**Six-axis hollow-wrist arc welding robot**

**Who needs it**
Job shops and vehicle suppliers that weld steel parts in small cells. Hoses outside the arm snag on fixtures and wear out. These buyers want the torch hose led through the forearm and wrist.

**Goals**
- Payload 5 kg, centred up to 100 mm ahead of the tool flange and 50 mm off its axis
- A further 12 kg of wire feeder on the arm
- Reach 1,423 mm to the wrist centre
- Clear hose passage of 50 mm
- Base, shoulder and elbow at least 140°/s; wrist axes at least 350°/s
- Base turns at least ±135°, wrist bends at least ±120°
- Torch turns endlessly, for seams round pipes
- Repeatability ±0.05 mm
- Robot with torch no heavier than 140 kg

**Must fit**
- Cell pedestal: four M16 on a 266 mm square, two 10 mm pins front right and rear left, 100 mm along and 146 mm across from the centre
- Tools: 50 mm pilot, six M4 and a 4 mm dowel on a 63 mm circle
- Feeder bracket: four M6 on 60 × 24 mm
- Torch: 350 A, 1.2 mm wire, M6 contact tips
- The cell's cabinet, which holds the servo drives and supplies 400 V motor power and 24 V

**Environment**
Indoors, floor mounted, in spatter, smoke and grinding dust; IP54.

**Volume and cost**
400 a year. A middle-priced product: cost matters, but not ahead of accuracy or uptime.

**Maker**
A machine builder with its own machining, sheet metal, welding, painting and assembly. Regular suppliers provide castings, forgings, mouldings, gears, heat treatment, electronics and drives.

The designer's answer:

**What the stretched arm weighs on its joints**

The worst static case is the arm held out level with payload and feeder aboard. I budget 19.2 kg for the link arm, 15.9 for the arm, 11.4 for the wrist housing and 4.9 for the hand, each with its drives. About the shoulder that gives 9.81 × (19.2×0.30 + 15.9×0.73 + 12×0.82 + 11.4×1.07 + 4.9×1.34 + 5×1.54), about 530 N·m. About the elbow the same sum gives 180 N·m. The wrist bend sees 9.81 × (5×0.30 + 4.9×0.10), about 20 N·m, and the forearm roll stays below 30. These masses are estimates until the first castings are weighed.

**Where the 1,423 mm comes from**

The shoulder stands 180 mm ahead of the base axis and 400 mm up. The link arm is 600 mm long. The forearm line lies 170 mm above the elbow and runs 620 mm to the wrist centre, so the reach is 180 + 600 + √(170² + 620²) = 1,423 mm.

The link arm runs beside the arm, not in its plane, so that the forearm can fold back past it. The price is twist in the link arm. An open channel is easier to cast but weak in torsion, so the link arm is a closed box with an 8 mm floor and deck. The conduit lies on the deck under two covers.

**Keeping the middle of the wrist empty**

One way to drive a hollow wrist is to nest three tubes round the hose, with all motors at the rear. That puts two more tubes between the 50 mm hose passage and the roll shaft, each with large bearings and its own bevel gears, and the forearm grows round them. I put the bend and torch-roll motors in the wrist housing instead. Their weight then hangs far out, and the shoulder figure above includes it.

The hand hangs on one cheek. A fork would be stiffer, but its second cheek would close the side where the hose swings out as the wrist bends. The bend reducer's crossed roller bearing carries the hand alone.

The torch-roll motor could sit on the hand, but 1.7 kg and 128 mm of motor would then swing beside the seam. It stays in the housing. A belt (20:46), a cross shaft through the hollow bend reducer, bevel gears (12:18) and a 14-tooth pinion on a 78-tooth ring gear reach the flange, 19.2:1 in all. An eccentric sleeve round the pinion shaft sets both meshes.

**Reducers with little play**

A planetary gearbox with 3 arc minutes of backlash would let the wrist move 1,423 × 0.00087 = 1.2 mm about the base. The first three axes therefore get cycloidal reducers, and forearm roll and wrist bend get strain wave units.

| Axis | Drive | Available, with losses | Rated for the axis | Static need |
|---|---|---|---|---|
| Base | 4.8 N·m × 161 | 618 N·m | 600 | none |
| Shoulder | 4.8 N·m × 161 | 618 N·m | 600 | 530 |
| Elbow | 2.4 N·m × 126 | 242 N·m | 240 | 180 |
| Forearm roll | 1.3 N·m × 78 | 71 N·m | 43 | under 30 |
| Wrist bend | 0.64 N·m × 80 | 36 N·m | 25 | 20 |
| Torch roll | 1.3 N·m × 19.2 | 21 N·m | 15 | 2.5 |

I take 80% efficiency for the cycloidal drives, 70% for belt with strain wave and 85% for torch roll. The shoulder has little continuous torque to spare; acceleration draws on its 1,500 N·m peak.

Twelve M10 screws hold the link arm to the shoulder output. At 50 kN each, friction carries 12 × 50 × 0.15 × 0.054 = 4.9 kN·m. A bare head would press the aluminium with 50,000 / 106 = 470 MPa, which it cannot bear. A 5 mm steel ring under the heads brings the average to about 95 MPa.

**Castings for 400 a year**

Column, link arm, arm, wrist housing and swing frame are sand cast in A356-T6, then milled. The link arm from billet would start as at least 54 kg of aluminium, and nobody can mill its closed inside. Pressure dies do not pay at this volume; patterns and cores do. In return the shapes need draft, mostly 1.2° or more, 2.5 mm of machining stock and openings for the core prints. The base is ductile iron: it is stiffer, and no motor has to move it.

Most covers are cast with 4.5 mm walls. The cable cover is moulded in PC-ABS, because its flared spout comes straight from the tool. The roll shaft is turned from 7075-T6. Pinion shaft and ring gear are 42CrMo4, hobbed and hardened. Sheet steel parts and gaskets are laser cut.

**Cables through the joints**

Twelve screened cables, two for each motor, enter by a box behind the base. They loop between drum and pedestal and rise through a slot in the column. Those for the elbow and the wrist axes follow the link arm in a conduit. At the forearm roll, 1,030 mm of bundle lies round the hollow shaft, about three and a half turns at 92 mm. Over ±165° the coil's radius moves between about 41 and 53 mm. With a 14 mm bundle it clears the 31 mm spool inside and the 63 mm chamber wall outside. Lengthwise it is too tight: wound up, four turns take 4 × 14 = 56 of the 57 mm between the shaft's flange and cheek, and the coil's slant needs more. The spool must get longer or the bundle slimmer, or turns will climb on each other.

The torch cable runs down the 50 mm bore to a bought rotary coupling, which passes current, gas and wire to the turning neck.

**Putting it together, and getting back in**

The A1 reducer goes into the column, the column onto the base, and the output is bolted from below. Link arm, arm, wrist housing, bend unit and hand follow. The cable set is finished on the bench and led on through each link. Both wrist belts lie under one cover with six screws, and their motors slide 3 mm for tension. Changing the A1 reducer means lifting the robot off its pedestal.

**Against the brief**

- **Payload and feeder:** met for static torque, by the table. Acceleration and the tilting load on the reducers' bearings are to be tested.
- **Reach:** met, 1,423 mm.
- **Passage:** met, 50 mm in shaft, housing nose, ring gear and flange.
- **Speeds:** met. The drives are set to 156, 156, 227, 390, 390 and 858°/s. The slowest at rated motor speed could do 4,500 / 161 × 6 = 168°/s.
- **Base turn:** met, ±155°. The controller ends the link arm's backward travel 8° before its buffer. In those 8° the conduit's loop would meet the connector box with the base between +15° and +75°. The limit costs a little room behind the robot.
- **Wrist bend:** met for travel, ±140°. The torch cable's life at the ends is to be tested.
- **Endless torch roll:** met; the joint has no end stop, and the coupling's socket turns with the neck.
- **Repeatability:** to be tested. There are no encoders on the outputs.
- **Mass:** 127 kg with torch, against 140. That is 9% to spare on estimated masses, so the first robot must be weighed.
- **Pedestal, tool, feeder and tip interfaces:** met as given.
- **Cabinet:** met for supply, with 400 V motors and 24 V for brakes and resolver board. Whether its drives can read that board's bus is still to be settled.
- **IP54:** missed at the arm's cable entry, else to be tested. Box, arm and wrist close on gaskets and seals, but nothing fills the gaps between the cables where they enter the arm. The arm can't be released without a split rubber insert there, with a hole for each cable and for the earth wire, that passes the dust and spray test. The bundle already fills the spout's opening, so the opening must widen for it. Still to be worked out are the insert's hole pattern, the width of the opening, and whether the larger spout clears the link arm as the elbow folds. The model has neither the insert nor the wider opening yet. The drum holds only jacketed cables and an earth wire, and drains.
- **Spatter:** to be tested on the conduit, the sleeves and the plastic cable cover.
- **350 A:** to be tested for heat. The torch cable carries 350 / 50 = 7 A/mm².
- **Cost:** not costed.

Weak spots:

- With the elbow folded behind −85°, the controller keeps the forearm roll out of 0° to +70°, where the wrist's corner would reach the conduit's loop.
- At the ends of shoulder, elbow and forearm roll the cable bundles bend tighter than I would like. The torch cable does so at the ends of roll and bend. This stays open: at 41 mm the roll's coil bends 6.1 mm cables to 6.7 times their diameter, and moving cables commonly need 7.5 to 10. Each loop must get more room, or cables rated for its bend.

A full-speed run into the base stop, an estimated 45 kN, costs the buffer and the block's screws, and calls for an inspection. Friction under the two M10 screws holds only 2 × 50 × 0.15 = 15 kN, and if they sheared, the arm would swing on. Two hardened 12 mm pins between block and base therefore take the push. A groove deep enough for it would cut into the connector box's sealing face, which begins 4 mm below the block. Even with no help from friction, the pins see 45,000 / (2 × 113) = 199 MPa in shear. Less their chamfers they bear on 11 mm in the base and 7 mm in the block. That presses the iron with 45,000 / (2 × 12 × 11) = 170 MPa and the steel with 45,000 / (2 × 12 × 7) = 268 MPa, where they yield at about 250 and 305. Before release the stop must be proved at full speed and load.

design.py (build123d, millimetres) builds the pieces and their assembly, and ends with product, the parts list, where each made piece names the folder of its shop programs. Its other words: bodies: what moves as one, the first standing still; joins: how the copies of a body hold; joints: a tree, each at 0 in the pose drawn; couples: gears, screws, belts and cables; order: each copy with the way it comes from, and how far; show: about six seconds of the product at work; stands: false if it is held, hung or bolted down; mounted: what a wall, door or bench holds; along: threaded on before the wire is fixed; in_place: wound, tied or threaded where it sits; carries: the load of its use; yearly: how many are made in a year; spec: the ratings, loads, sizes and flows of such a product; drives: what moves each axis; tools: tool points with their payload; unit: two parts of one bought reducer or screw; harnesses: wires and cables with their ends, holds and runs, cut to length. Part 1 of 4:

FILE: design.py
"""Six-axis hollow-wrist arc welding robot: 5 kg payload, 1423 reach, 50 hose passage."""
import math
from collections import namedtuple
from functools import cache

from build123d import *


# ---------------------------------------------------------------- axes and pose
A2_OUT, A2_UP, LINK_LENGTH, ELBOW_UP, FOREARM, HAND = 180, 400, 600, 170, 620, 200
LEAN = 33
A1_RANGE, A2_RANGE, A3_RANGE, A4_RANGE, A5_RANGE = (-155, 155), (-180, 65), (-110, 170), (-165, 165), (-140, 140)
A2_TRAVEL = (A2_RANGE[0] + 8, A2_RANGE[1])  # the controller ends A2 before its rear buffer, where the conduit's loop would meet the connector box
PASSAGE = 50

# From the link arm on, each link's z points out of the robot's right side.
SHOULDER = Pos(A2_OUT, 0, A2_UP) * Plane.XZ.location
LINK = SHOULDER * Rot(0, 0, 90 + LEAN)
ARM = LINK * Pos(LINK_LENGTH, 0, 0) * Rot(0, 0, -90 - LEAN)
FORE = ARM * Pos(0, ELBOW_UP, 0)
SWING = FORE * Pos(FOREARM, 0, 0)

# ---------------------------------------------------------------- shop sizes
STOCK, DRAFT, CROWN, BLEND, SHELL = 2.5, 1.2, 0.04, 8, 4.5  # castings: machining stock, draft, slope of crowns, radius of blends, wall of covers
PLAY, RUN, SNUG, TIGHT = 0.02, 0.06, 0.01, 0.1  # pilots, running fits, bearing seats and press fits, on the diameter
LEAD = 0.5  # lead-in chamfer
PITCH = {3: 0.5, 4: 0.7, 5: 0.8, 6: 1, 8: 1.25, 10: 1.5}
CLEAR = {3: 3.4, 4: 4.5, 5: 5.5, 6: 6.6, 8: 9, 10: 11}
SINK = {3: 6, 4: 8, 5: 10, 6: 11, 8: 15, 10: 18}
HEAD = {3: (5.5, 2.5), 4: (7, 3), 5: (8.5, 4), 6: (10, 5), 8: (13, 6), 10: (16, 8)}  # ISO 4762: head, key
POINT = 140  # drill point


# ---------------------------------------------------------------- places and outlines
def polar(r, angle, centre=(0, 0)):
    return centre[0] + r * math.cos(math.radians(angle)), centre[1] + r * math.sin(math.radians(angle))


def circle_of(pcd, count, first=0, centre=(0, 0)):
    return [polar(pcd / 2, first + 360 * k / count, centre) for k in range(count)]


def four(x, y, centre=(0, 0)):
    return [(centre[0] + i * x, centre[1] + j * y) for i, j in ((1, -1), (1, 1), (-1, 1), (-1, -1))]


def top(z, x=0, y=0):
    return Plane((x, y, z), (1, 0, 0), (0, 0, 1))


def under(z, x=0, y=0):
    return Plane((x, y, z), (1, 0, 0), (0, 0, -1))


def front(x, y=0, z=0):
    return Plane((x, y, z), (0, 1, 0), (1, 0, 0))


def rear(x, y=0, z=0):
    return Plane((x, y, z), (0, 1, 0), (-1, 0, 0))


def facing(plane):
    """The same plane, seen from its other side."""
    return Plane(plane.origin, plane.x_dir, -plane.z_dir)


def flip(points):
    """Points or an outline, as seen from the other side."""
    return [(p[0], -p[1], *p[2:]) for p in reversed(points)]


def spots(plane, points):
    return [plane.location * Pos(*p) for p in points]


def corners(*points):
    """An outline from corners (x, y, radius), anticlockwise. An outline is a list of circles that a band runs round; hollow ones have a negative radius."""
    out = []
    for a, b, c in zip(points[-1:] + points[:-1], points, points[1:] + points[:1]):
        u, v = (Vector(p[0] - b[0], p[1] - b[1]).normalized() for p in (a, c))
        centre = Vector(*b[:2]) + (u + v) * (b[2] / abs(u.cross(v).Z))
        out.append((centre.X, centre.Y, math.copysign(b[2], v.cross(u).Z)))
    return out


def oblong(x0, x1, y0, y1, r):
    return corners((x0, y0, r), (x1, y0, r), (x1, y1, r), (x0, y1, r))


def slot(centre, width, travel, angle):
    return [(*polar(way * travel / 2, angle, centre), width / 2) for way in (-1, 1)]


def inset(outline, by):
    return [(x, y, r - by) for x, y, r in outline]


def band(outline):
    """The face inside an outline: arcs and their tangents."""
    if len(outline) == 1:
        return Face(Wire.make_circle(outline[0][2], top(0, *outline[0][:2])))
    pairs = list(zip(outline, outline[1:] + outline[:1]))
    leave = [math.degrees(math.atan2(b[1] - a[1], b[0] - a[0]) - math.acos((a[2] - b[2]) / math.dist(a[:2], b[:2]))) for a, b in pairs]
    edges = []
    for k, (a, b) in enumerate(pairs):
        sweep = (leave[k] - leave[k - 1]) % 360 - 360 * (a[2] < 0)
        edges.append(Edge.make_three_point_arc(*(polar(a[2], leave[k - 1] + sweep * f, a) for f in (0, 0.5, 1))))
        edges.append(Edge.make_line(polar(a[2], leave[k], a), polar(b[2], leave[k], b)))
    return Face(Wire(edges))


def steps(start, *rows):
    """A turned contour as (r, z) from z = start: rows of (diameter, to z), or (diameter, to diameter, to z) for a cone."""
    points = []
    for row in rows:
        for p in ((row[0] / 2, start), (row[-2] / 2, row[-1])):
            if p not in points:
                points.append(p)
        start = row[-1]
    return points


Turned = namedtuple("Turned", "outside inside chamfer", defaults=(None, LEAD))


def contour(piece):
    """The half section of a turned piece, with its square edges chamfered."""
    inside = piece.inside or [(0, piece.outside[0][1]), (0, piece.outside[-1][1])]
    loop, out = piece.outside + inside[::-1], []
    for a, b, c in zip(loop[-1:] + loop[:-1], loop, loop[1:] + loop[:1]):
        u, v = Vector(a) - Vector(b), Vector(c) - Vector(b)
        if piece.chamfer and b[0] and v.cross(u).Z > 0 and abs(u.dot(v)) < 1e-9 and min(u.length, v.length) > 1.9 * piece.chamfer:
            out += [tuple(Vector(b) + w.normalized() * piece.chamfer)[:2] for w in (u, v)]
        else:
            out.append(b)
    return out


def half(piece):
    """The sketch that a turned piece is revolved from."""
    return Plane.XZ * Face(Wire.make_polygon(contour(piece) if isinstance(piece, Turned) else piece))


def soft(*points):
    """A sketch through points (x, y) or (x, y, fillet radius)."""
    face = Face(Wire.make_polygon([p[:2] for p in points]))
    for p in points:
        if len(p) > 2:
            face = face.fillet_2d(p[2], [face.vertices().sort_by_distance(p[:2])[0]])
    return face


# ---------------------------------------------------------------- cast forms
def slab(outline, z0, z1, draft=DRAFT, edge=0, at=Plane.XY):
    """An outline drawn from z0, where it is widest, to z1, where its edge is rounded."""
    face = band(outline)
    solid = Solid.extrude(face, (0, 0, z1 - z0))
    sides = [f for f in solid.faces() if abs(f.normal_at().Z) < 0.5]
    solid = solid.draft(sides, top(0) if z1 > z0 else under(0), draft)
    if edge:
        solid = solid.fillet(edge, solid.faces().sort_by(Axis.Z)[-1 if z1 > z0 else 0].edges())
    return at.location * Pos(0, 0, z0) * solid


def pillow(outline, z0, z1, draft=DRAFT, edge=(0, 0), parting=0, at=Plane.XY):
    """An outline drawn both ways from the parting."""
    return slab(outline, parting, z0, draft, edge[0], at).fuse(slab(outline, parting, z1, draft, edge[1], at))


def section(y, x0, x1, z0, z1, fullness=2.6):
    """A full oval across y, widest on the parting z = 0."""
    bulge = lambda v: math.copysign(abs(round(v, 9)) ** (2 / fullness), v)
    points = [((x0 + x1) / 2 + (x1 - x0) / 2 * bulge(c), y, (z1 if s > 0 else -z0) * bulge(s)) for c, s in circle_of(2, 12, 90)]
    return Face(Wire([Edge.make_spline(points, periodic=True, parameters=list(range(13)))]))


def barrel(r, z0, z1, edge):
    """The half section of a gear housing, crowned so that it draws both ways from z = 0."""
    crown = Edge.make_spline([Vector(r - CROWN * (math.hypot(z, 6) - 6), z) for z in (z0, -15, -6, 0, 6, 15, z1)])
    face = Face(Wire([crown, *Wire.make_polygon([crown @ 1, (0, z1), (0, z0), crown @ 0], close=False).edges()]))
    return Rot(0, 0, 150) * (Plane.XZ * face.fillet_2d(edge, [face.vertices().sort_by_distance(crown @ 0)[0]]))


def blend(part, radius):
    """Fillets the seams that the last solid made with the rest."""
    fillet(part.edges(Select.NEW), radius)


def hollow(outline, z0, z1, draft, edge, screws, boss):
    """The room inside a cast cover, less its screw bosses."""
    way = math.copysign(1, z1 - z0)
    room = slab(inset(outline, SHELL), z0 - way, z1 - way * SHELL, draft, edge - SHELL)
    return room.cut(*(slab([(*p, boss)], z0 - 2 * way, z1, -2) for p in screws))


# ---------------------------------------------------------------- machined features; each plane faces its tool
Cut = namedtuple("Cut", "kind plane at d depth over lead pitch through island", defaults=(0, 0, 0, 0, 0, False, 0))
CENTRE = [(0, 0)]


def faced(plane, outline, over=10):
    """An open face: all that stands on the plane inside the outline is taken off."""
    return Cut("face", plane, outline, over=over)


def pocket(plane, outline, over):
    """A pocket, slot or window with its floor on the plane."""
    return Cut("pocket", plane, outline, over=over)


def fitted_slot(plane, outline, depth):
    """A slot whose flanks are finished to fit a pin."""
    return Cut("slot", plane.offset(-depth), outline, over=depth + 0.5)


def seat(plane, at, d, depth, lead=0, over=0):
    """A bore, counterbore or spot face with a flat floor."""
    return Cut("seat", plane, at, d, depth, over, lead)


def shoulder(plane, island, d, over):
    """A ring-shaped face round a spigot."""
    return Cut("shoulder", plane, CENTRE, d, over=over, island=island)


def drilled(plane, at, d, depth, over=0):
    return Cut("drill", plane, at, d, depth, over)


def reamed(plane, at, d, depth):
    return Cut("ream", plane, at, d, depth)


def tapped(plane, at, d, depth, through=False, pitch=None):
    return Cut("tap", plane, at, d, depth, pitch=pitch or PITCH[d], through=through)


def back_faced(plane, at, d, depth):
    """Spot faces on the far side of a wall, reached through its bore."""
    return Cut("back", plane, at, d, depth)


def pilot_hole(c):
    """Diameter and depth of the drill for a hole."""
    if c.kind == "tap":
        return round(c.d - c.pitch + 0.01, 1), c.depth + 3 * c.pitch
    return (c.d - 0.2, c.depth + 1.5) if c.kind == "ream" else (c.d, c.depth)


def chips(c):
    """The solids that a feature takes away."""
    r = c.d / 2
    if c.kind in ("face", "pocket", "slot", "shoulder"):
        floor = band([(0, 0, r)]) - band([(0, 0, c.island / 2)]) if c.island else band(c.at)
        return [Solid.extrude(c.plane * floor, c.plane.z_dir * c.over)]
    side = [(r + c.lead + 0.1, 0.1), (r, -c.lead), (r, -c.depth)] if c.lead else [(r, c.over), (r, -c.depth)]
    if c.kind in ("seat", "back"):
        side.append((0, -c.depth))
    else:
        d, depth = pilot_hole(c)
        side += [(d / 2, -c.depth), (d / 2, -depth)] * (d < c.d) + [(0, -depth - d / 2 / math.tan(math.radians(POINT / 2)))]
    tool = Solid.revolve(half([(0, side[0][1]), *side]), 360, Axis.Z)
    return [place * tool for place in spots(c.plane, c.at)]


def machine(cuts):
    """Takes the features out of the part that is being built: faces and seats, then all holes."""
    holes = [c for c in cuts if c.kind in ("drill", "ream", "tap")]
    for group in [[c] for c in cuts if c not in holes] + [holes] * bool(holes):
        add([solid for c in group for solid in chips(c)], mode=Mode.SUBTRACT, clean=False)


def threads(cuts):
    """The tapped holes among features, as the product lists them."""
    return [{"male": False, "d": c.d, "pitch": c.pitch, "from": list(p.position), "to": list((p * Pos(0, 0, -c.depth)).position)}
            for c in cuts if c.kind == "tap" for p in spots(c.plane, c.at)]


def thread(d, pitch, z0, z1, male=True, at=Plane.XY):
    return [{"male": male, "d": d, "pitch": pitch, "from": list(at.offset(z0).origin), "to": list(at.offset(z1).origin)}]


# ---------------------------------------------------------------- bought drives
# Servo motors: z = 0 at the flange, the shaft points to -z.
Motor = namedtuple("Motor", "square pilot pcd screw flange body cap shaft reach ring", defaults=(None,))
MAIN_MOTOR = Motor(104, 95, 115, 8, 12, 140, 40, 19, 40, 90)
ELBOW_MOTOR = Motor(82, 70, 90, 6, 10, 104, 26, 16, 36, 65)
ROLL_MOTOR = Motor(60, 50, 70, 4, 8, 112, 16, 11, 30)
WRIST_MOTOR = Motor(60, 50, 70, 4, 8, 92, 12, 11, 30)  # A5; A6 has the longer frame of A4
SPLINES, FLAT = 14, 1
HUB_KEY, KEY_PROUD = 4, 1.5  # DIN 6885 keys of the belt motors and the A4 input
Plug = namedtuple("Plug", "thread d length")
M23, M17 = Plug(23, 27, 52), Plug(17, 21, 44)
PLUG_GRIP = 8
MAIN_SOCKETS = [(M23, under(104, 70, 17)), (M23, under(104, 70, -17))]
ELBOW_SOCKETS = [(M17, front(56, 13, 90)), (M17, front(56, -13, 90))]
ROLL_SOCKETS = [(M17, front(44, 13, 72)), (M17, front(44, -13, 72))]
WRIST_PLUGS = [(10, 5), (-10, 4)]  # Micro-Fit sockets for power and resolver: place across the motor's cap, ways in a row

# Cycloidal reducers: z = 0 at the output face, the motor's flange at z = motor.
Reducer = namedtuple("Reducer", "output case flange z0 z1 length case_pcd case_screw out_pcd out_count out_screw motor ring")
MAIN_GEAR = Reducer(134, 160, 183, 22, 44, 68, 171, 6, 108, 12, 10, 106, 148)
ELBOW_GEAR = Reducer(94, 113, 133, 20, 40, 62, 123, 5, 72, 9, 8, 96, 101)
CASE_SCREWS, INPUT_D, OIL_ROOM, DATUM_BORE = 16, 30, 12, 42
DOWEL, DOWEL_GRIP, DOWEL_TRAVEL = 6, 8, 2  # ISO 2338 m6, pressed into each output's H7 hole
PRESSURE_RING = 5
CORD, SQUEEZED, PILOT_HEIGHT = 2, 1.6, 3  # O-rings close each oil room at the reducer's case and under the motor's pilot


def case_holes(g):
    return circle_of(g.case_pcd, CASE_SCREWS, 180 / CASE_SCREWS)


def output_holes(g):
    return circle_of(g.out_pcd, g.out_count)


def output_dowel(g):
    return [polar(g.out_pcd / 2, 180 / g.out_count)]


def dowel_slot(plane, g):
    """The pilot alone centres an output; its dowel clocks it in a radial slot."""
    return fitted_slot(plane, slot(*output_dowel(g), DOWEL + RUN, DOWEL_TRAVEL, 180 / g.out_count), DOWEL_GRIP + 1)


def pressure_ring_sizes(g):
    return g.out_pcd - SINK[g.out_screw] - 4, g.out_pcd + SINK[g.out_screw] + 4


def motor_holes(m, centre=(0, 0)):
    return circle_of(m.pcd, 4, 45, centre)


def wrist_socket(m, across):
    return rear(14, across, m.body + m.cap + 6)


def gear_seat(axis, g, m):
    """What a housing needs for a reducer's case on one side and its motor on the other. Both pilots are H7; the bore between them is their common datum."""
    face, back = facing(axis.offset(g.z1)), axis.offset(g.motor)
    return [seat(face, CENTRE, g.case, g.length - g.z1 + 0.1, LEAD), seat(face, CENTRE, g.case - 20, g.length - g.z1 + OIL_ROOM),
            tapped(face, case_holes(g), g.case_screw, 2.5 * g.case_screw),
            seat(back, CENTRE, m.pilot, PILOT_HEIGHT + SQUEEZED, LEAD), seat(back.offset(-PILOT_HEIGHT - SQUEEZED), CENTRE, DATUM_BORE, g.motor - g.length - OIL_ROOM - PILOT_HEIGHT, LEAD),
            tapped(back, motor_holes(m), m.screw, 2 * m.screw)]


def gear_room(axis, g, start):
    """The cast hollow from which a reducer's seat is bored."""
    return slab([(0, 0, g.case / 2 - 4)], start, g.length - STOCK, 2, 5, axis)


# Toothed belts, 5 pitch and 10 wide
BELT_PITCH, BELT_WIDTH, BELT_BACK, PITCH_LINE, GROOVE_WIDTH, GROOVE_DEPTH, TIP_RADIUS = 5, 10, 1.6, 0.57, 3.2, 2.2, 0.48
TEETH_WIDTH, RIM, BELT_AT = 11.5, 1.5, 19.5  # BELT_AT: from a motor's flange to its belt
Belt = namedtuple("Belt", "length small large")
A4_BELT, A5_BELT, A6_BELT = Belt(425, 32, 50), Belt(635, 20, 32), Belt(800, 20, 46)
TENSION = 3  # travel of a motor in its slots


def pulley_d(teeth):
    return round(teeth * BELT_PITCH / math.pi - 2 * PITCH_LINE, 2)


def groove_centres(teeth):
    """For a groove on +x: the centre of its root, and that of the radius which joins the root to the next tooth's tip."""
    root, tip, apart = pulley_d(teeth) / 2 - GROOVE_DEPTH + GROOVE_WIDTH / 2, pulley_d(teeth) / 2 - TIP_RADIUS + 0.02, GROOVE_WIDTH / 2 + TIP_RADIUS
    x = (root ** 2 + tip ** 2 - apart ** 2) / (2 * root)
    return Vector(root, 0), Vector(x, math.sqrt(tip ** 2 - x ** 2))


def span(belt):
    free = belt.length - (belt.small + belt.large) * BELT_PITCH / 2
    return round((free + math.sqrt(free ** 2 - 2 * ((belt.large - belt.small) * BELT_PITCH / math.pi) ** 2)) / 4, 1)


def motor_slots(plane, centre, angle, wall):
    """Slots for a belt motor's pilot and screws, through a wall under the plane."""
    floor = plane.offset(-wall - 0.5)
    return [pocket(floor, slot(centre, WRIST_MOTOR.pilot + 0.2, TENSION, angle), wall + 0.5),
            *(pocket(floor, slot(p, CLEAR[4], TENSION, angle), wall + 0.5) for p in motor_holes(WRIST_MOTOR, centre))]


CLAMP_BORE, CLAMP_HEIGHT, CLAMP_WIDTH, CLAMP_FOOT = 31, 25, 16, 3  # conduit clamps
MOTOR_CABLE_D, RESOLVER_CABLE_D = (8.8, 8.8, 7.2, 6.1, 6.1, 6.1), 5
GASKET, GASKET_GAP, GASKET_PAD = 1, 0.8, {3: 4, 4: 6.5, 6: 8.5}  # under the covers: free, squeezed, radius of the pads round the screws
Gasket = namedtuple("Gasket", "outline window screws screw tab", defaults=(None,))

# End stops of A2 and A3: a striker cast on the link arm meets a buffer end on, which stands on a cast lug.
# Radius, the striker's angle on the link, z of the buffers' axes and of the striker's tip, the striker's angles at both ends of the range and at the mastering pose
Stop = namedtuple("Stop", "r lead z tip ends mastered")
A2_LEAD, A3_LEAD = 16, 190
A2_STOP = Stop(120, A2_LEAD, 41, 30, [A2_LEAD - end for end in A2_RANGE], A2_LEAD + 90)
A3_STOP = Stop(96, A3_LEAD, 54, 43, [A3_LEAD + end for end in A3_RANGE[::-1]], A3_LEAD + 90)
STRIKER, BUMPER_D, BUMPER_LENGTH, BUMPER_STUD, STOP_GAP = 30, 30, 30, 14, 1.5
BUMPER_SEAT = STRIKER / 2 + STOP_GAP + BUMPER_LENGTH

# Mastering. A1 to A3: the probe screws into a cartridge, whose bore guides its 4 stylus into a notch of the next link.
# A4 and A6: a 3 gauge key lies in two notches. A5: a 6 gauge pin passes two reamed holes.
CARTRIDGE = Turned(steps(-9, (8, -2.5), (6, 0), (14, 9)))
CARTRIDGE_TAP, STYLUS, NOTCH, GAUGE_GAP, GAUGE_EAR, GAUGE_PIN = 11, 4, 3, 2, 12, 6
CARTRIDGE_CUTS = [*(pocket(top(4), oblong(way * 11 - 5, way * 11 + 5, -12, 12, 4.5), 6) for way in (1, -1)), tapped(top(9), CENTRE, 6, 4, pitch=0.5), reamed(top(9), CENTRE, STYLUS, 19)]


def turned_by(angle, outline, centre=(0, 0)):
    return [(*polar(y, angle + 90, polar(x, angle, centre)), r) for x, y, r in outline]


def at_both_ends(s, *points):
    """An outline beside the striker at each end of the range: x from the stop's radius, y from the buffer's seat."""
    outline = corners(*((s.r + x, BUMPER_SEAT + y, r) for x, y, r in points))
    return [turned_by(s.ends[0], outline), turned_by(s.ends[1], flip(outline))]


def stop_lugs(s):
    return [pillow(outline, -10, s.z + BUMPER_D / 2, edge=(3, 3)) for outline in at_both_ends(s, (-36, -STOCK, 5), (16, -STOCK, 5), (16, 17, 8), (-12, 40, 8), (-36, 40, 5))]


def gauge_ear(s):
    return pillow(turned_by(s.mastered, [(s.r, 0, 10), (s.r - 30, 0, 14)]), -5, s.tip - GAUGE_GAP, edge=(3, 1))


def bumper_seats(s, hub=Location()):
    return [Plane(hub * Rot(0, 0, angle) * Plane((s.r, way * BUMPER_SEAT, s.z), (1, 0, 0), (0, -way, 0)).location) for angle, way in zip(s.ends, (1, -1))]


def gauge_seat(s, hub=Location()):
    return Plane(hub * under(s.tip - GAUGE_GAP - GAUGE_EAR, *polar(s.r, s.mastered)).location)


def stop_cuts(s, hub=Location()):
    """The buffers' seats, and the face and the thread of the cartridge's ear."""
    floor, ear = Plane(hub * Pos(0, 0, s.z - BUMPER_D / 2 - 1)), gauge_seat(s, hub)
    return [*(pocket(floor, outline, BUMPER_D + 2) for outline in at_both_ends(s, (-16, -35, 8.5), (28, -35, 8.5), (28, 0, 8.5), (-27, 0, 8.5))),
            seat(ear, CENTRE, 28, 0, over=s.tip - 6), tapped(ear, CENTRE, 8, GAUGE_EAR + 1.5, True)]


def gauge_notch(plane, centre, angle, travel, depth):
    return pocket(plane.offset(-depth), slot(centre, NOTCH, travel, angle), depth + 0.5)


# ---------------------------------------------------------------- base
FOOT, FOOT_HEIGHT, ANCHORS = 324, 20, four(133, 133)
DRUM_R, DRUM_HEIGHT, DRUM_INSIDE, FLOOR = 155, 210, 144.5, 12
PEDESTAL_R, PEDESTAL_TOP, PEDESTAL_PLATE = 82, 130, 22
NECK_X, BOX_WIDTH, BOX_HEIGHT, BOX_DEPTH, BOX_WALL, BOX_CORNER, BOX_MIDDLE = -196, 140, 180, 70, 3, 6, 96
NECK_TOP = 190
A1_AXIS = top(PEDESTAL_TOP)
BOX_FACE = rear(NECK_X, 0, BOX_MIDDLE)  # on it y points down
BOX_SCREWS = four(BOX_WIDTH / 2 - 6.5, BOX_HEIGHT / 2 - 6.5)
STOP_BLOCK, STOP_X = (36, 50, 35), -177
STOP_SCREWS, STOP_BUFFER = [(-9, 0), (9, 0)], (2, 19)  # the block's M10 screws stand on both sides of the buffers' axis
STOP_PIN, STOP_PINS = (12, 14, 10), [(0, -12), (0, 12)]  # hardened pins take the push on the block: diameter, grip in the base and in the block
BASE_CLAMP = top(FLOOR + 2, *polar(118, 125)).rotated((0, 0, 35))
EARTH_POINT, DRUM_EARTH = (58, -50), top(FLOOR + 2, *polar(118, 205))
DRUM_SEAL, DRAIN, A1_GAUGE_R, A1_GAUGE_AT = (282, 292, 4), (0, 128), 148.3, 48
POWER_AT, POWER_CUTOUT, POWER_SCREWS = (22, 8), (36, 112), (16, 65)  # heavy-duty housing, size 24B
BULKHEAD, ENTRY_AT, ENTRY, ENTRY_ROWS = 9, (13, 8), (58, 147, 12), [42.5 - 17 * k for k in range(6)]  # a split cable entry of size 24B seals the box from the drum
ALL_FOOT = oblong(NECK_X - 15, FOOT / 2 + 5, -FOOT / 2 - 5, FOOT / 2 + 5, 5)
BASE_CUTS = [
    faced(under(0), ALL_FOOT),
    drilled(under(0), ANCHORS, 18, FOOT_HEIGHT + 1),  # M16 anchors
    reamed(under(0), [(100, 146), (-100, -146)], 10, 12),  # locating pins
    seat(under(PEDESTAL_TOP - PEDESTAL_PLATE), output_holes(MAIN_GEAR), 20, 0, over=6),
    drilled(under(0), flip([DRAIN]), 10, FLOOR + 1), pocket(under(4), flip([(*DRAIN, 5.5), (DRAIN[0], FOOT / 2 + 2, 5.5)]), 4.5),
    drilled(A1_AXIS, output_holes(MAIN_GEAR), CLEAR[10], PEDESTAL_PLATE + 1),
    faced(top(DRUM_HEIGHT), [(0, 0, DRUM_R)]), seat(top(DRUM_HEIGHT), CENTRE, *DRUM_SEAL[1:], LEAD), gauge_notch(top(DRUM_HEIGHT), polar(A1_GAUGE_R, A1_GAUGE_AT), A1_GAUGE_AT, 6, 1),
    seat(A1_AXIS.offset(3), CENTRE, 2 * PEDESTAL_R, 0, over=5),
    seat(A1_AXIS.offset(3), CENTRE, MAIN_GEAR.output, 3, LEAD), dowel_slot(A1_AXIS, MAIN_GEAR),
    pocket(top(NECK_TOP), oblong(NECK_X - 20, -157, -44, 44, 11), 12),
    tapped(top(NECK_TOP, STOP_X), STOP_SCREWS, 10, 17.5), reamed(top(NECK_TOP, STOP_X), STOP_PINS, *STOP_PIN[:2]),
    *(cut for place in (BASE_CLAMP, DRUM_EARTH) for cut in (seat(place, CENTRE, 25, 0, over=6), tapped(place, CENTRE, 5, 8.5))),
    faced(BOX_FACE, oblong(-85, 85, -105, 105, 5), 13),
    tapped(BOX_FACE, BOX_SCREWS, 6, 16), tapped(BOX_FACE, four(*POWER_SCREWS, ENTRY_AT), 4, BULKHEAD + 1.5, True),
    tapped(BOX_FACE, [EARTH_POINT], 6, 12)]
PLATE_FACE, PLATE = BOX_FACE.offset(BOX_DEPTH + 2 * GASKET_GAP), 4
BOX_OUTLINE = oblong(-BOX_WIDTH / 2, BOX_WIDTH / 2, -BOX_HEIGHT / 2, BOX_HEIGHT / 2, BOX_CORNER)
BOX_GASKET = Gasket(BOX_OUTLINE, inset(BOX_OUTLINE, 5), BOX_SCREWS, 6)
DATA_AT, DATA_SCREWS, EARTH_AT = (-28, -45), (10.5, 10.5), (-28, 55)  # M23 flange socket
BOARD, BOARD_HOLES, SPACER = (164, 64, 1.6), four(77, 27), 8
BOARD_WALL = Plane((NECK_X - GASKET_GAP - BOX_DEPTH / 2, BOX_WALL - BOX_WIDTH / 2, BOX_MIDDLE), (0, 0, 1), (0, 1, 0))
BOX_EARTH = front(BOX_WIDTH / 2, -22, BOX_DEPTH - 10)  # earths the box, and through the board's spacers the resolvers' screens
BOX_CUTS = [tapped(rear(-BOX_WIDTH / 2, 0, BOX_DEPTH / 2), BOARD_HOLES, 3, BOX_WALL + 1, True), tapped(BOX_EARTH, CENTRE, 4, BOX_WALL + 1.5, True)]
PLATE_CUTS = [tapped(top(PLATE), four(*POWER_SCREWS, POWER_AT), 4, PLATE + 1.5, True), tapped(top(PLATE), four(*DATA_SCREWS, DATA_AT), 3, PLATE + 1.5, True)]
STOP_OUTLINE, STOP_GRIP = oblong(-STOP_BLOCK[0] / 2, STOP_BLOCK[0] / 2, -STOP_BLOCK[1] / 2, STOP_BLOCK[1] / 2, 2), 25
STOP_SIDES = [Plane((STOP_BUFFER[0], way * STOP_BLOCK[1] / 2, STOP_BUFFER[1]), (1, 0, 0), (0, way, 0)) for way in (1, -1)]
STOP_CUTS = [pocket(top(STOP_GRIP), slot((0, 0), SINK[10], STOP_BLOCK[0] + 4, 0), STOP_BLOCK[2] - STOP_GRIP + 0.5), drilled(top(STOP_GRIP), STOP_SCREWS, CLEAR[10], STOP_GRIP + 0.5),
             reamed(under(0), flip(STOP_PINS), STOP_PIN[0], STOP_PIN[2]),
             *(tapped(side, CENTRE, 8, BUMPER_STUD + 1) for side in STOP_SIDES)]

# ---------------------------------------------------------------- rotating column
DISC_R, DISC_UNDER, DISC_TOP, BOSS_R = 152, 212, 232, 96
WELL_R, TURRET_R, TURRET_TOP = 76, 84, 292
A2_FACE, A2_BARREL_R, A2_BACK = 60, 102, 41  # the output face and the barrel's back, from the middle plane
A2_AXIS = Plane((A2_OUT, -A2_FACE, A2_UP), (-1, 0, 0), (0, 1, 0))
COLUMN_NECK = [(220, 40, 134, -62, 62), (254, 58, 176, -56, 54), (288, 78, 216, -42, 38), (322, 92, 236, -26, 26), (356, 108, 244, -20, 20)]  # height, x0, x1, far, near
# The A1 lug is a rib under the column's neck; at each end of the range one of its flanks lies square before a buffer
LUG_ROOT, LUG_WAIST, LUG_TIP, LUG_WIDTH = 146, 166, 198, 68
LUG = corners((157, 196, 5), (LUG_TIP, 196, 5), (LUG_TIP, 228, 12), (172, 268, 5), (120, 268, 5), (120, 215, 5), (157, 215, 7))
LOOP_R = 119  # the conduit's circle in the drum
CABLE_SLOT = [(*polar(LOOP_R, 82), 20), (*polar(42, 106), 100), (*polar(LOOP_R, 130), 20), (*polar(38, 106), -62.5)]
# A rubber sheet under a steel frame shuts the slot; its lips lie on the cables
SLOT_SEAT, SLOT_SHEET = top(DISC_TOP - 3), 2
SLOT_SCREWS = [polar(abs(circle[2] + 4.5), angle, circle) for circle, angle in zip(CABLE_SLOT, (10, 106, 190, 106))]
SLOT_FRAME = Gasket(inset(CABLE_SLOT, -9), CABLE_SLOT, SLOT_SCREWS, 3)
SLOT_SEAL = SLOT_FRAME._replace(window=[*((*polar(LOOP_R - 2, angle), 16) for angle in (96, 108, 121)), *inset(CABLE_SLOT[3:], 0.5)])
HANGING_CLAMP = under(DISC_UNDER, *polar(LOOP_R, 60)).rotated((0, 0, -30))
DECK_CLAMPS = [top(DISC_TOP + 2, *polar(r, a)).rotated((0, 0, a + 90)) for r, a in ((108, 150), (103, 222))]
HOOD_SEAT, HOOD_SCREWS = top(TURRET_TOP), [(-86, -12), (-86, 12)]
LEAD_CLIP = Plane((108, 60, 306), (-1, 0, 0), (0, 1, 0)).rotated((0, 25, 0))  # post for the A2 motor's leads
OIL_R = 62
A1_OIL, A2_OIL = [(-OIL_R, 0), (0, -OIL_R)], [(0, OIL_R), (0, -OIL_R)]
A1_GAUGE, A2_GAUGE = top(DISC_TOP - 3, *polar(A1_GAUGE_R, A1_GAUGE_AT)), gauge_seat(A2_STOP, SHOULDER)
COLUMN_EARTH = Plane(A2_AXIS.location * Pos(26, -62, MAIN_GEAR.motor))
COLUMN_JIG = [tapped(place, CENTRE, 8, BUMPER_STUD + 2) for place in bumper_seats(A2_STOP, SHOULDER)]
COLUMN_CUTS = [
    faced(facing(A1_AXIS.offset(MAIN_GEAR.z1)), [(0, 0, BOSS_R + 8)]),
    shoulder(under(DISC_UNDER), 2 * BOSS_R + 4, 2 * DISC_R + 6, 8),
    tapped(HANGING_CLAMP, CENTRE, 5, 9),
    pocket(under(DISC_TOP + 8), flip(CABLE_SLOT), 30), pocket(SLOT_SEAT, inset(SLOT_FRAME.outline, -0.5), 9), tapped(SLOT_SEAT, SLOT_SCREWS, 3, 8),
    seat(A1_AXIS.offset(MAIN_GEAR.motor), CENTRE, 2 * WELL_R - 8, 0, over=8),
    *gear_seat(A1_AXIS, MAIN_GEAR, MAIN_MOTOR),
    tapped(A1_AXIS.offset(MAIN_GEAR.motor), A1_OIL, 10, 28, True, 1),
    *(cut for place in DECK_CLAMPS for cut in (seat(place, CENTRE, 25, 0, over=6), tapped(place, CENTRE, 5, 9))),
    pocket(HOOD_SEAT, oblong(-115, -68, -66, 66, 11), 6), tapped(HOOD_SEAT, HOOD_SCREWS, 5, 10),
    seat(A1_GAUGE, CENTRE, 20, 0, over=5), tapped(A1_GAUGE, CENTRE, 8, CARTRIDGE_TAP), drilled(A1_GAUGE, CENTRE, 6.8, DISC_TOP - DISC_UNDER),
    seat(facing(A2_AXIS.offset(MAIN_GEAR.z0)), CENTRE, 2 * A2_BARREL_R + 4, 0, over=20),
    *stop_cuts(A2_STOP, SHOULDER),
    seat(facing(A2_AXIS.offset(MAIN_GEAR.z0)), CENTRE, MAIN_GEAR.flange + 2, MAIN_GEAR.z1 - MAIN_GEAR.z0, LEAD),
    seat(A2_AXIS.offset(MAIN_GEAR.motor), CENTRE, 152, 0, over=6),
    *gear_seat(A2_AXIS, MAIN_GEAR, MAIN_MOTOR),
    tapped(A2_AXIS.offset(MAIN_GEAR.motor), A2_OIL, 10, 28, True, 1),
    seat(LEAD_CLIP, CENTRE, 20, 0, over=4), tapped(LEAD_CLIP, CENTRE, 4, 8),
    tapped(COLUMN_EARTH, CENTRE, 5, 10)]
HOOD_SHEET, HOOD_BEND, HOOD_RELIEF, HOOD_CHEEK, HOOD = 2, 2, 6, 28, (-162, -78, -38, 50, 54)  # x0, x1, y0, y1, depth of the skirts

# ---------------------------------------------------------------- link arm: x from A2 to A3, y to its back
# A closed box from LINK_INNER to LINK_DECK carries the torsion; the conduit lies on the deck, between two walls under the covers.
A3_FACE, LINK_INNER, LINK_FLOOR, LINK_PARTING, HUB_RIM, LINK_DECK, LINK_TOP, LINK_WALL = 70, 74, 86, 152, 100, 155, 187, 12
LINK_SKIN, CORE_HOLES, CORE_HOLE_D = 8, [(175, 22), (270, 24), (400, 18)], 32
ELBOW = (LINK_LENGTH, 0)
LINK_OUTLINE = [(0, 0, 102), (126, -123, -70), (300, -338, -300), (508, -90, -50), (*ELBOW, 76), (496, 114, -60), (350, -68, 150)]
LINK_SPINE = [(0, 0, 90), (136, -112, -70), (270, 24, 48)]
LINK_SIDE = [(-120, 20), (700, 20), (700, HUB_RIM), (592, HUB_RIM, 20), (516, LINK_TOP + STOCK), (62, LINK_TOP + STOCK), (-10, HUB_RIM, 20), (-120, HUB_RIM)]
SPOUTS, FLARES = [((294, 155), 65), ((450, 170), 96)], [(0, 12), (20, 0)]  # mouth and the way the conduit leaves; flare on the A3 and the A2 side; the lower spout is kept short to clear the stop block at the end of A2
SPOUT_WIDTH, SPOUT_BORE, SPOUT_UNDER = 56, 33, 148  # the wrist's cover passes under the spouts and their loop as A3 folds back
LINER, LINER_AT, LINER_FLOOR, LINER_NIP = oblong(-6, 6, -20, 20, 4.5), -9, LINK_DECK - 2, 0.3  # a split rubber liner in each spout, which the cover closes on the conduit
LINERS = [(polar(LINER_AT, angle, mouth), angle) for mouth, angle in SPOUTS]
CONDUIT_Z = (LINK_DECK + 0.5 + LINK_TOP) / 2
A2_HUB, A3_HUB = under(A2_FACE), under(A3_FACE, *ELBOW)
HUB_SEAT, LINK_EARTH = LINK_FLOOR - 3, top(LINK_DECK + 4, 452, 22)
HUBS = [((0, 0), A2_HUB, MAIN_GEAR, A2_STOP), (ELBOW, A3_HUB, ELBOW_GEAR, A3_STOP)]
COVER_HEIGHT, COVER_DRAFT, COVER_EDGE = 14, 12, 7


def spout_wall(k, side, width, along):
    """A point on a spout's A3 side (1) or A2 side (-1), so far out from its mouth."""
    mouth, way = SPOUTS[k]
    return polar(side * (width / 2 - along * math.tan(math.radians(FLARES[k][side < 0]))), way - 90, polar(along, way, mouth))


def spout(k, width, backs, out=0, r=8, root=8):
    """The corners of a spout: its root on the A3 side, its mouth, its root on the A2 side."""
    return [(*spout_wall(k, side, width, along), radius) for side, along, radius in ((1, -backs[0], root), (1, out, r), (-1, out, r), (-1, -backs[1], root))]


LOWER_COVER = corners((42, -60, 14), (268, -39, 14), *spout(0, SPOUT_WIDTH, (96, 95), r=11, root=40), (42, 99, 14))
UPPER_COVER = corners((345, -38, 14), (534, -39, 14), *spout(1, SPOUT_WIDTH, (122, 100), r=11, root=20), (345, 82, 14))
LOWER_SCREWS = [(126, -46), (252, -34), (80, 91), (180, 85), spout_wall(0, 1, 44, -22)]
UPPER_SCREWS = [(362, -31.5), (506, -33), (362, 73.5), spout_wall(1, 1, 44, -85), spout_wall(1, -1, 44, -22)]
LINK_JIG = [drilled(hub.offset(-5), CENTRE, 8.5, 22) for hub in (A2_HUB, A3_HUB)]  # leak holes, which also hold it on the mill
LINK_CUTS = [
    faced(top(LINK_TOP), oblong(55, 530, -95, 200, 5)),
    tapped(top(LINK_TOP), LOWER_SCREWS + UPPER_SCREWS, 5, 12),
    *(pocket(top(LINER_FLOOR), turned_by(angle, LINER, centre), LINK_TOP - LINER_FLOOR + 1) for centre, angle in LINERS),
    seat(LINK_EARTH, CENTRE, 20, 0, over=4), tapped(LINK_EARTH, CENTRE, 5, 13.5, True),
    *(cut for centre, hub, g, stop in HUBS for cut in (
        seat(hub.offset(3), CENTRE, g.output + 26, 0, over=4), seat(hub.offset(3), CENTRE, g.output, 3, LEAD), dowel_slot(hub, g),
        drilled(hub, output_holes(g), CLEAR[g.out_screw], LINK_FLOOR - hub.origin.Z), shoulder(top(HUB_SEAT, *centre), pressure_ring_sizes(g)[0] - 4, pressure_ring_sizes(g)[1] + 2, 5),
        seat(under(stop.tip, *polar(stop.r, stop.lead, centre)), CENTRE, 44, 0, over=4), gauge_notch(under(stop.tip, *centre), polar(stop.r, -stop.lead), -stop.lead, 12, 1)))]

# ---------------------------------------------------------------- arm: origin on A3, x along the forearm, y up
A3_AXIS, A3_BARREL_R, A3_BACK = under(A3_FACE), 78, 23
BARREL_R, BARREL_REAR, BARREL_FRONT, CHAMBER_R, CHAMBER = 71, 85, 227, 63, (105, 208)
ARM_NECK = [(4, -10, 66, -8, 26), (39, 10, 118, -11, 34), (74, 42, 168, -22, 39), (109, 90, 206, -36, 41), (144, 108, 212, -42, 40)]  # y, x0, x1, far, near
WINDOW_Z, CABLE_COVER_Z, CABLE_COVER_WALL, CABLE_COVER_GRIP, CABLE_COVER_EDGE = 57, 72, 3, 4, 10  # the cover's seat runs unbroken over the A4 bores
CABLE_COVER = corners((144, 76, 15), (208, 99, 15), (208, 238, 15), (105, 238, 15), (105, 109, 15))
WINDOW = corners((143, 86, 10), (186, 112, 10), (191, 214, 10), (122, 214, 10), (117, 113, 10))
CABLE_COVER_SCREWS = [(114, 229), (199, 229), (201, 116), (112, 136)]
LEDGE_Z, LEDGE = 52, corners((109, 191, 5.5), (191, 191, 5.5), (191, 231, 5.5), (125, 231, 5.5), (109, 211, 5.5))  # sunk in the seat for the wrist's cables
CLIP_AT, CLIP_BORE, CLIP_REACH, CLIP_HEIGHT = top(LEDGE_Z, 114.5, 200), 14, 14, 8.3  # holds the wrist's cables
ARM_EARTH = top(WINDOW_Z, 186, 103)
SPOUT_AT, SPOUT_Z, SPOUT_WAY, SPOUT_TILT = (124, 91.5), 80, 50, 21
SPOUT_FACE = Plane(Pos(*SPOUT_AT, SPOUT_Z) * Rot(0, 0, SPOUT_WAY) * Plane.YZ.location)  # z runs into the cover
ARM_SPOUT = Plane(SPOUT_FACE.location * Rot(SPOUT_TILT, 0, 0))
FUNNEL, SPOUT_END, SLEEVED_D = [(-10, 17), (92, 25)], 4, 20.5
SPOUT_FOOT, SHUT_OFF = -0.5, 3.5  # the spout's end leans, as the mould's halves shut on each other in its plane
GATE_AT, GATE_D = (CHAMBER[1] + 0.5, CABLE_COVER_SCREWS[2][1]), 5  # beside a screw, where the gasket is wide enough for a notch that clears the vestige
SADDLE_WIDTH, SADDLE_LENGTH, SADDLE_SCREW = 27, 9, polar(-6.5, SPOUT_WAY, SPOUT_AT)  # the spout's lower half, on which the cover clamps the cables
SADDLE_FOOT = [(*SADDLE_SCREW, 5.5), (*polar(3, SPOUT_WAY, SPOUT_AT), 5.5)]
CABLE_GASKET = Gasket(CABLE_COVER, inset(CABLE_COVER, CABLE_COVER_WALL), [*CABLE_COVER_SCREWS, SADDLE_SCREW], 4, SADDLE_FOOT)
A3_RIM = top(A3_FACE - ELBOW_GEAR.z0)
GLAND_SEAT, GLAND_THREAD, GLAND_BORE = under(-54, 160, 102), 32, 15  # a split gland; the motors' plugs pass its hole
FEEDER_PAD = Plane((156, ELBOW_UP + BARREL_R + 7, 0), (1, 0, 0), (0, 1, 0))
FILLER_R, FILLER_AT = 94, 125
A3_OIL = [Plane(Rot(0, 0, angle) * front(r, 0, 2).location) for angle, r in ((FILLER_AT, FILLER_R), (FILLER_AT + 180, A3_BARREL_R - 2))]
A3_GAUGE = gauge_seat(A3_STOP)
ARM_JIG = [tapped(place, CENTRE, 8, BUMPER_STUD + 2) for place in bumper_seats(A3_STOP)]
# A4 strain wave unit, from the rear: input, back, flange, pilot, output
A4_UNIT = dict(input=24, back=57, flange=65, pilot=101, output=105)
A4_FLANGE_D, A4_PILOT_D, A4_BACK_D, A4_OUTPUT_D, A4_INPUT_D, A4_BORE, A4_SPIGOT = 138, 112, 84, 100, 64, 56, 68
A4_CASE_HOLES, A4_OUTPUT_HOLES = circle_of(126, 12, 15), circle_of(84, 9)
A4_BEARING, FLOAT = (100, 125, 13), 0.3  # 61820; its outer ring floats, as the reducer's bearing locates the shaft
RING_SCREWS, RING_THICK = circle_of(133.5, 6, 30), 6
ARM_CUTS = [
    seat(A3_RIM, CENTRE, 2 * A3_BARREL_R + 4, 0, over=21),
    *stop_cuts(A3_STOP),
    seat(A3_RIM, CENTRE, ELBOW_GEAR.flange + 2, ELBOW_GEAR.z1 - ELBOW_GEAR.z0, LEAD),
    seat(A3_AXIS.offset(ELBOW_GEAR.motor), CENTRE, 118, 0, over=8),
    *gear_seat(A3_AXIS, ELBOW_GEAR, ELBOW_MOTOR),
    pocket(top(WINDOW_Z), oblong(CHAMBER[0] - 1.4, CHAMBER[1] + 1.4, 70, 254, 11), 21), pocket(top(LEDGE_Z), LEDGE, WINDOW_Z - LEDGE_Z + 1),
    tapped(top(WINDOW_Z), CABLE_GASKET.screws, 4, 9), tapped(CLIP_AT, CENTRE, 4, 10, True), tapped(ARM_EARTH, CENTRE, 5, 10),
    seat(GLAND_SEAT, CENTRE, 46, 0, over=24), tapped(GLAND_SEAT, CENTRE, GLAND_THREAD, 14, pitch=1.5), seat(GLAND_SEAT, CENTRE, GLAND_THREAD - 1.5, 50),
    seat(rear(BARREL_REAR, ELBOW_UP), CENTRE, 2 * BARREL_R + 4, 0, over=24),
    seat(rear(BARREL_REAR, ELBOW_UP), CENTRE, A4_PILOT_D, 16.5, LEAD), seat(rear(BARREL_REAR, ELBOW_UP), CENTRE, 108, 35), tapped(rear(BARREL_REAR, ELBOW_UP), A4_CASE_HOLES, 5, 12),
    faced(front(BARREL_FRONT, ELBOW_UP), [(0, 0, BARREL_R + 4)]),
    seat(front(BARREL_FRONT, ELBOW_UP), CENTRE, A4_BEARING[1], A4_BEARING[2] + FLOAT, LEAD), seat(front(BARREL_FRONT, ELBOW_UP), CENTRE, A4_BEARING[1] - 7, 15),
    seat(front(BARREL_FRONT, ELBOW_UP), CENTRE, 109, 26),
    tapped(front(BARREL_FRONT, ELBOW_UP), RING_SCREWS, 3, 9),
    faced(FEEDER_PAD, oblong(-48, 48, -26, 26, 5)), tapped(FEEDER_PAD, four(30, 12), 6, 9),
    *(cut for place in A3_OIL for cut in (seat(place, CENTRE, 16, 0, over=5), tapped(place, CENTRE, 10, 10, pitch=1), drilled(place, CENTRE, 9, place.origin.length - 44)))]

# A4 drive, on the forearm's axis
A4_MOTOR = (0, span(A4_BELT))  # seen from the rear
A4_PLATE, A4_PLATE_SINK, A4_PLATE_FACE = 10, 5.5, rear(A4_UNIT["flange"])
A4_OUTLINE = [(0, 0, 70), (*A4_MOTOR, 45)]
A4_COVER_SCREWS = [polar(62, -60), polar(62, -120), (-43, 92), (43, 92)]
A4_COVER_HEIGHT, A4_LOBE, A4_COVER_GRIP, PIPE_D = 54, 27, 22, 55
BELT_GASKET, PIPE_SEAL = Gasket(A4_OUTLINE, inset(A4_OUTLINE, SHELL), A4_COVER_SCREWS, 4), (PIPE_D, 63, 5)
NOSE_FACE, NOSE_R, NOSE_WALL = 236, 62, 252
WRIST_SCREWS, WIRE_HOLE, WIRE_HOLE_D = [polar(37, a) for a in range(60, 301, 40)], (39, 0), 18  # the motors' plugs pass this hole
WRIST_DOWEL, WIRE_BUSH = [polar(30.5, 40)], (CLIP_BORE, WIRE_HOLE_D + TIGHT, 12, NOSE_WALL)
BEARING_REAR, A4_SHAFT_FLANGE = BARREL_FRONT - A4_BEARING[2], 113
SPOOL_D, SPOOL_CHEEK = 62, 170  # the wrist's cables are coiled between the flange and a cheek, and leave through its notch
A4_SHAFT = Turned(steps(A4_UNIT["output"] - 3, (A4_SPIGOT - PLAY, A4_UNIT["output"]), (98, A4_SHAFT_FLANGE), (SPOOL_D, SPOOL_CHEEK), (106, SPOOL_CHEEK + 3), (SPOOL_D, BEARING_REAR - 4), (106, BEARING_REAR),
                        (A4_BEARING[0] + SNUG, BARREL_FRONT - 1), (A4_BEARING[0] + SNUG, A4_BEARING[0] - RUN, BARREL_FRONT), (A4_BEARING[0] - RUN, NOSE_FACE)),
                  steps(A4_UNIT["output"] - 3, (PIPE_D, 122), (PASSAGE, NOSE_FACE)))
SHAFT_CLIP = Plane((0, FLAT - SPOOL_D / 2, 197), (0, 0, -1), (0, -1, 0))
A4_SHAFT_CUTS = [pocket(SHAFT_CLIP, oblong(-8, 37, -52, 16, 8.5), 24), pocket(SHAFT_CLIP.offset(-35), oblong(14, 37, -60, -SPOOL_D / 2 - 0.2, 8.5), 35), tapped(SHAFT_CLIP, CENTRE, 4, 6.5, True),
                 drilled(under(A4_UNIT["output"]), A4_OUTPUT_HOLES, CLEAR[5], 9), tapped(top(NOSE_FACE), WRIST_SCREWS, 6, 16), drilled(top(NOSE_FACE), [WIRE_HOLE], WIRE_HOLE_D, 27),
                 drilled(top(NOSE_FACE), A4_OUTPUT_HOLES, 9.5, NOSE_FACE - SPOOL_CHEEK + 1), reamed(top(NOSE_FACE), WRIST_DOWEL, 4, 6)]  # the output's screws and their driver pass the front flange and the cheek
GUIDE_PIPE = Turned(steps(0, (PIPE_D, 100), (PIPE_D, PIPE_D + TIGHT, 102), (PIPE_D + TIGHT, 122)), steps(0, (PASSAGE, 122)))
BEARING_RING = Turned(steps(0, (2 * BARREL_R, RING_THICK)), steps(0, (A4_BEARING[1] + 1, FLOAT), (A4_BEARING[1] - 7, RING_THICK)))
BEARING_RING_CUTS = [seat(top(RING_THICK), RING_SCREWS, SINK[3], RING_THICK / 2), drilled(top(RING_THICK), RING_SCREWS, CLEAR[3], RING_THICK + 0.5),
                     gauge_notch(top(RING_THICK), (6 - BARREL_R, 0), 0, 14, 2)]
A4_PLATE_CUTS = [seat(top(A4_PLATE), CENTRE, A4_BACK_D, A4_PLATE + 0.5, LEAD), seat(top(A4_PLATE), A4_CASE_HOLES, SINK[5], A4_PLATE_SINK), drilled(top(A4_PLATE), A4_CASE_HOLES, CLEAR[5], A4_PLATE + 0.5),
                 *motor_slots(top(A4_PLATE), A4_MOTOR, 90, A4_PLATE), tapped(top(A4_PLATE), A4_COVER_SCREWS, 4, A4_PLATE + 1.5, True)]

# ---------------------------------------------------------------- wrist housing: x along A4, y up
BEAM_INNER, BEAM_FLOOR, BEAM_FACE, BEAM_RIM, BOX_FAR, BOX_FRONT, ROOF = 67, 79, 109, 9, -14, 424, 27
PIVOT = (FOREARM, 0)

BEAM = [(254, 22, 16), (365, -316, -322), (*PIVOT, 54), (640, 256, -201), (385, -213, 319), (254, 90, 16)]  # at the cover's face
MOTOR_Y, MOTOR_WALL, A5_MOTOR_Z, A6_MOTOR_Z = 66, 6, 88, 103
A5_MOTOR, A6_MOTOR = ((FOREARM - math.sqrt(span(b) ** 2 - MOTOR_Y ** 2), MOTOR_Y) for b in (A5_BELT, A6_BELT))
A5_SLOPE, A6_SLOPE = (-math.degrees(math.asin(MOTOR_Y / span(b))) for b in (A5_BELT, A6_BELT))
MOTOR_ROOM = (264, 412, 32.5, 100)
WRIST_COVER_SCREWS = [polar(BEAM[k][2] - 4.5, a, BEAM[k]) for k, a in ((0, 225), (1, -100), (2, -85), (2, 40), (4, 80), (5, 135))]
WRIST_COVER_HEIGHT, WRIST_COVER_GRIP = 33, 16
WRIST_PANEL, PANEL_PROUD = [(289, 56, 37), *inset(BEAM[1:5], 13.5)], 2  # the cover's raised face, round at its rear end
MOTOR_COVER, MOTOR_COVER_HEIGHT, MOTOR_COVER_GRIP = oblong(253, BOX_FRONT, ROOF + 0.5, 106, 13), 32, 17
MOTOR_COVER_SCREWS = [(257.5, 66), (419.5, 44), (419.5, 88)]
WRIST_GASKET, MOTOR_GASKET = Gasket(BEAM, inset(BEAM, BEAM_RIM), WRIST_COVER_SCREWS, 4), Gasket(flip(MOTOR_COVER), flip(inset(MOTOR_COVER, 5)), flip(MOTOR_COVER_SCREWS), 4)
WRIST_EARTH, A5_GAUGE = under(BOX_FAR, 268, 93), [polar(46, 38)]
# A5 strain wave unit: z of its output face, flange and input's end
A5_FACE, A5_FLANGE, A5_BACK, A5_END = 61, 89, 102, 119
A5_FLANGE_D, A5_PILOT_D, A5_OUTPUT_D, A5_INPUT_D = 90, 74, 66, 25
A5_CASE_HOLES, A5_OUTPUT_HOLES = circle_of(82, 8, 22.5), circle_of(54, 8)[1:]
WRIST_CUTS = [
    faced(top(BEAM_FACE), oblong(230, 680, -60, 112, 5)), tapped(top(BEAM_FACE), WRIST_COVER_SCREWS, 4, 10),
    seat(top(BEAM_FACE), [PIVOT], A5_FLANGE_D + 1, BEAM_FACE - BEAM_FLOOR), seat(top(BEAM_FLOOR), [PIVOT], A5_PILOT_D, BEAM_FLOOR - BEAM_INNER + 1, LEAD),
    tapped(top(BEAM_FLOOR, *PIVOT), A5_CASE_HOLES, 4, 14, True),
    pocket(top(A5_MOTOR_Z + MOTOR_WALL), oblong(A5_MOTOR[0] - 31, A5_MOTOR[0] + 33, MOTOR_Y - 31, MOTOR_Y + 31, 6.5), 16),
    pocket(under(BOX_FAR), flip(oblong(NOSE_WALL + 0.5, BOX_FRONT + 12, ROOF - 0.5, 122, 11)), 48), tapped(under(BOX_FAR), flip(MOTOR_COVER_SCREWS), 4, 10),
    *(pocket(under(z), flip(oblong(m[0] - behind, m[0] + 32.5, MOTOR_Y - 32, MOTOR_Y + 32, 10.5)), 18) for m, z, behind in ((A5_MOTOR, A5_MOTOR_Z, 44), (A6_MOTOR, A6_MOTOR_Z, 33))),
    *motor_slots(top(A5_MOTOR_Z + MOTOR_WALL), A5_MOTOR, A5_SLOPE, MOTOR_WALL), *motor_slots(top(BEAM_FACE), A6_MOTOR, A6_SLOPE, MOTOR_WALL),
    faced(rear(BARREL_FRONT), [(0, 0, NOSE_R)]),
    shoulder(rear(BARREL_FRONT + RING_THICK + 2), 107, 150, 10),
    seat(rear(BARREL_FRONT), CENTRE, A4_BEARING[0], NOSE_FACE - BARREL_FRONT, LEAD), seat(rear(NOSE_FACE), CENTRE, PASSAGE, 21, LEAD),
    drilled(rear(NOSE_FACE), WRIST_SCREWS, CLEAR[6], 17), drilled(rear(NOSE_FACE), [WIRE_HOLE], WIRE_HOLE_D, 42), reamed(rear(NOSE_FACE), flip(WRIST_DOWEL), 4, 5),
    gauge_notch(rear(BARREL_FRONT + RING_THICK + 2), (2 - NOSE_R, 0), 0, 6, 2), reamed(under(BEAM_INNER, *PIVOT), flip(A5_GAUGE), GAUGE_PIN, 7), tapped(WRIST_EARTH, CENTRE, 5, 10),
    back_faced(rear(NOSE_WALL), [(5.2, 0), *(polar(19, a) for a in range(60, 301, 40))], 48, 5)]

# ---------------------------------------------------------------- swing frame and A6: origin at the wrist centre
HEAD_R, HEAD_REAR, HEAD_FACE, CAP_FACE = 59, 100, 133, 158
CHEEK_R, CHEEK_INNER, CHEEK_OUTER, CHEEK_GRIP = 38, 25.5, 65.5, 27
CHEEK_GAP, CHEEK_RELIEF = 4, 80  # the cheek's thick end is milled where it swings over the wrist housing's cast skin
Gear = namedtuple("Gear", "module teeth shift")
PINION, RING_GEAR, BEVEL_PINION, BEVEL_WHEEL = Gear(1, 14, 0.3), Gear(1, 78, -0.3), Gear(1.5, 12, 0.25), Gear(1.5, 18, -0.25)
BACKLASH, BEVEL_FACE, GEAR_FROM, GEAR_TO = 0.01, 5, 114, 124  # backlash of each gear, as set with the bearing sleeve
SHAFT_Z = (PINION.teeth + RING_GEAR.teeth) * PINION.module / 2
SMALL_BEARING, TAIL_BEARING, A6_BEARING = (10, 19, 5), (8, 19, 6), (70, 86, 8)  # 6800 and 698 on k5 seats; crossed rollers
REAR_SEAL, FRONT_SEAL = (55, 63, 5), (75, 90, 8)
A6_BEARING_X, PINION_BEARINGS, CROSS_BEARINGS = HEAD_FACE - 3, (24, 106), (69, A5_END - 5)
GEAR_ROOM, GEAR_SINK, FLANGE_D = 109, 4, 75
CAP_SCREWS, GEAR_SCREWS = circle_of(102, 8, 22.5), circle_of(62, 8)
TOOL_SCREWS, TOOL_DOWEL = circle_of(63, 6, 30), [(31.5, 0)]  # tool flange: 50 H7, 6 x M4 on 63, dowel 4
SWIVEL_SEAT, SWIVEL_SCREWS, SWIVEL_FOOT, SWIVEL_FROM = under(27.5, 74), [(0, -15), (0, 15)], 8, 120  # the torch's swivel
# The pinion shaft runs in an eccentric sleeve. Two set screws on its flat rock it to set the spur mesh, and lock it; slid along, it sets the bevel mesh
SLEEVE_D, ECCENTRIC, SLEEVE_FLAT, SLEEVE_SLIDE = 23, 0.2, 9.3, 0.5
SLEEVE_LOCK, SLEEVE_SCREWS = top(SHAFT_Z + 16.5, 65), [(0, -4.5), (0, 4.5)]
GREASE_PLUGS = [rear(5 - CHEEK_R, 9.5, SHAFT_Z), under(2.5 - HEAD_R, 119)]  # bevel and spur gears
ANVIL_WAY, ANVIL_PLUG = under(27.5, 16.5), (8, 8)  # a 6 anvil backs the bevel wheel's hub through it as the cross pin is driven; then a flush plug shuts it
SWING_CUTS = [
    faced(front(HEAD_FACE), [(0, 0, 82)]),
    seat(front(HEAD_FACE), CENTRE, A6_BEARING[1], 3, LEAD), seat(front(HEAD_FACE), CENTRE, 82, HEAD_FACE - GEAR_ROOM),
    seat(front(GEAR_ROOM), CENTRE, REAR_SEAL[1], REAR_SEAL[2], LEAD), seat(front(GEAR_ROOM), CENTRE, REAR_SEAL[0] + 1, 11),
    drilled(front(HEAD_FACE), [(0, SHAFT_Z)], 16, HEAD_FACE - 18), seat(front(HEAD_FACE), [(ECCENTRIC, SHAFT_Z)], SLEEVE_D, HEAD_FACE - PINION_BEARINGS[0] + SLEEVE_SLIDE),
    tapped(front(HEAD_FACE), CAP_SCREWS, 4, 11),
    pocket(top(BEAM_INNER - CHEEK_GAP), oblong(CHEEK_RELIEF, HEAD_FACE + 15, -HEAD_R, HEAD_R, 11), CHEEK_GAP),
    seat(top(A5_FACE), CENTRE, A5_OUTPUT_D, 0, over=6), seat(top(A5_FACE), CENTRE, 42, 30, LEAD),
    drilled(top(A5_FACE), A5_OUTPUT_HOLES, CLEAR[5], CHEEK_GRIP + 1), seat(under(A5_FACE - CHEEK_GRIP), A5_OUTPUT_HOLES, 9, 0, over=10),
    pocket(SWIVEL_SEAT, oblong(-13, 13, -50, 50, 8.5), 3), tapped(SWIVEL_SEAT, SWIVEL_SCREWS, 4, 10),
    seat(SLEEVE_LOCK, CENTRE, 16, 0, over=5), tapped(SLEEVE_LOCK, SLEEVE_SCREWS, 4, 8, True), reamed(under(CHEEK_INNER + 1), flip(A5_GAUGE), GAUGE_PIN, 38.5),
    seat(ANVIL_WAY, CENTRE, 12, 0, over=3), tapped(ANVIL_WAY, CENTRE, ANVIL_PLUG[0], 6, True, 1),
    *(cut for place in GREASE_PLUGS for cut in (seat(place, CENTRE, 16, 0, over=5), tapped(place, CENTRE, 10, 17, True, 1)))]
# Cap and ring gear bear on the crossed roller bearing's rings and stop short of frame and flange, so that their screws clamp the rings.
CAP_GASKET, CLAMP_GAP = Gasket([(0, 0, HEAD_R)], [(0, 0, A6_BEARING[1] / 2 + 0.5)], CAP_SCREWS, 4), 0.3
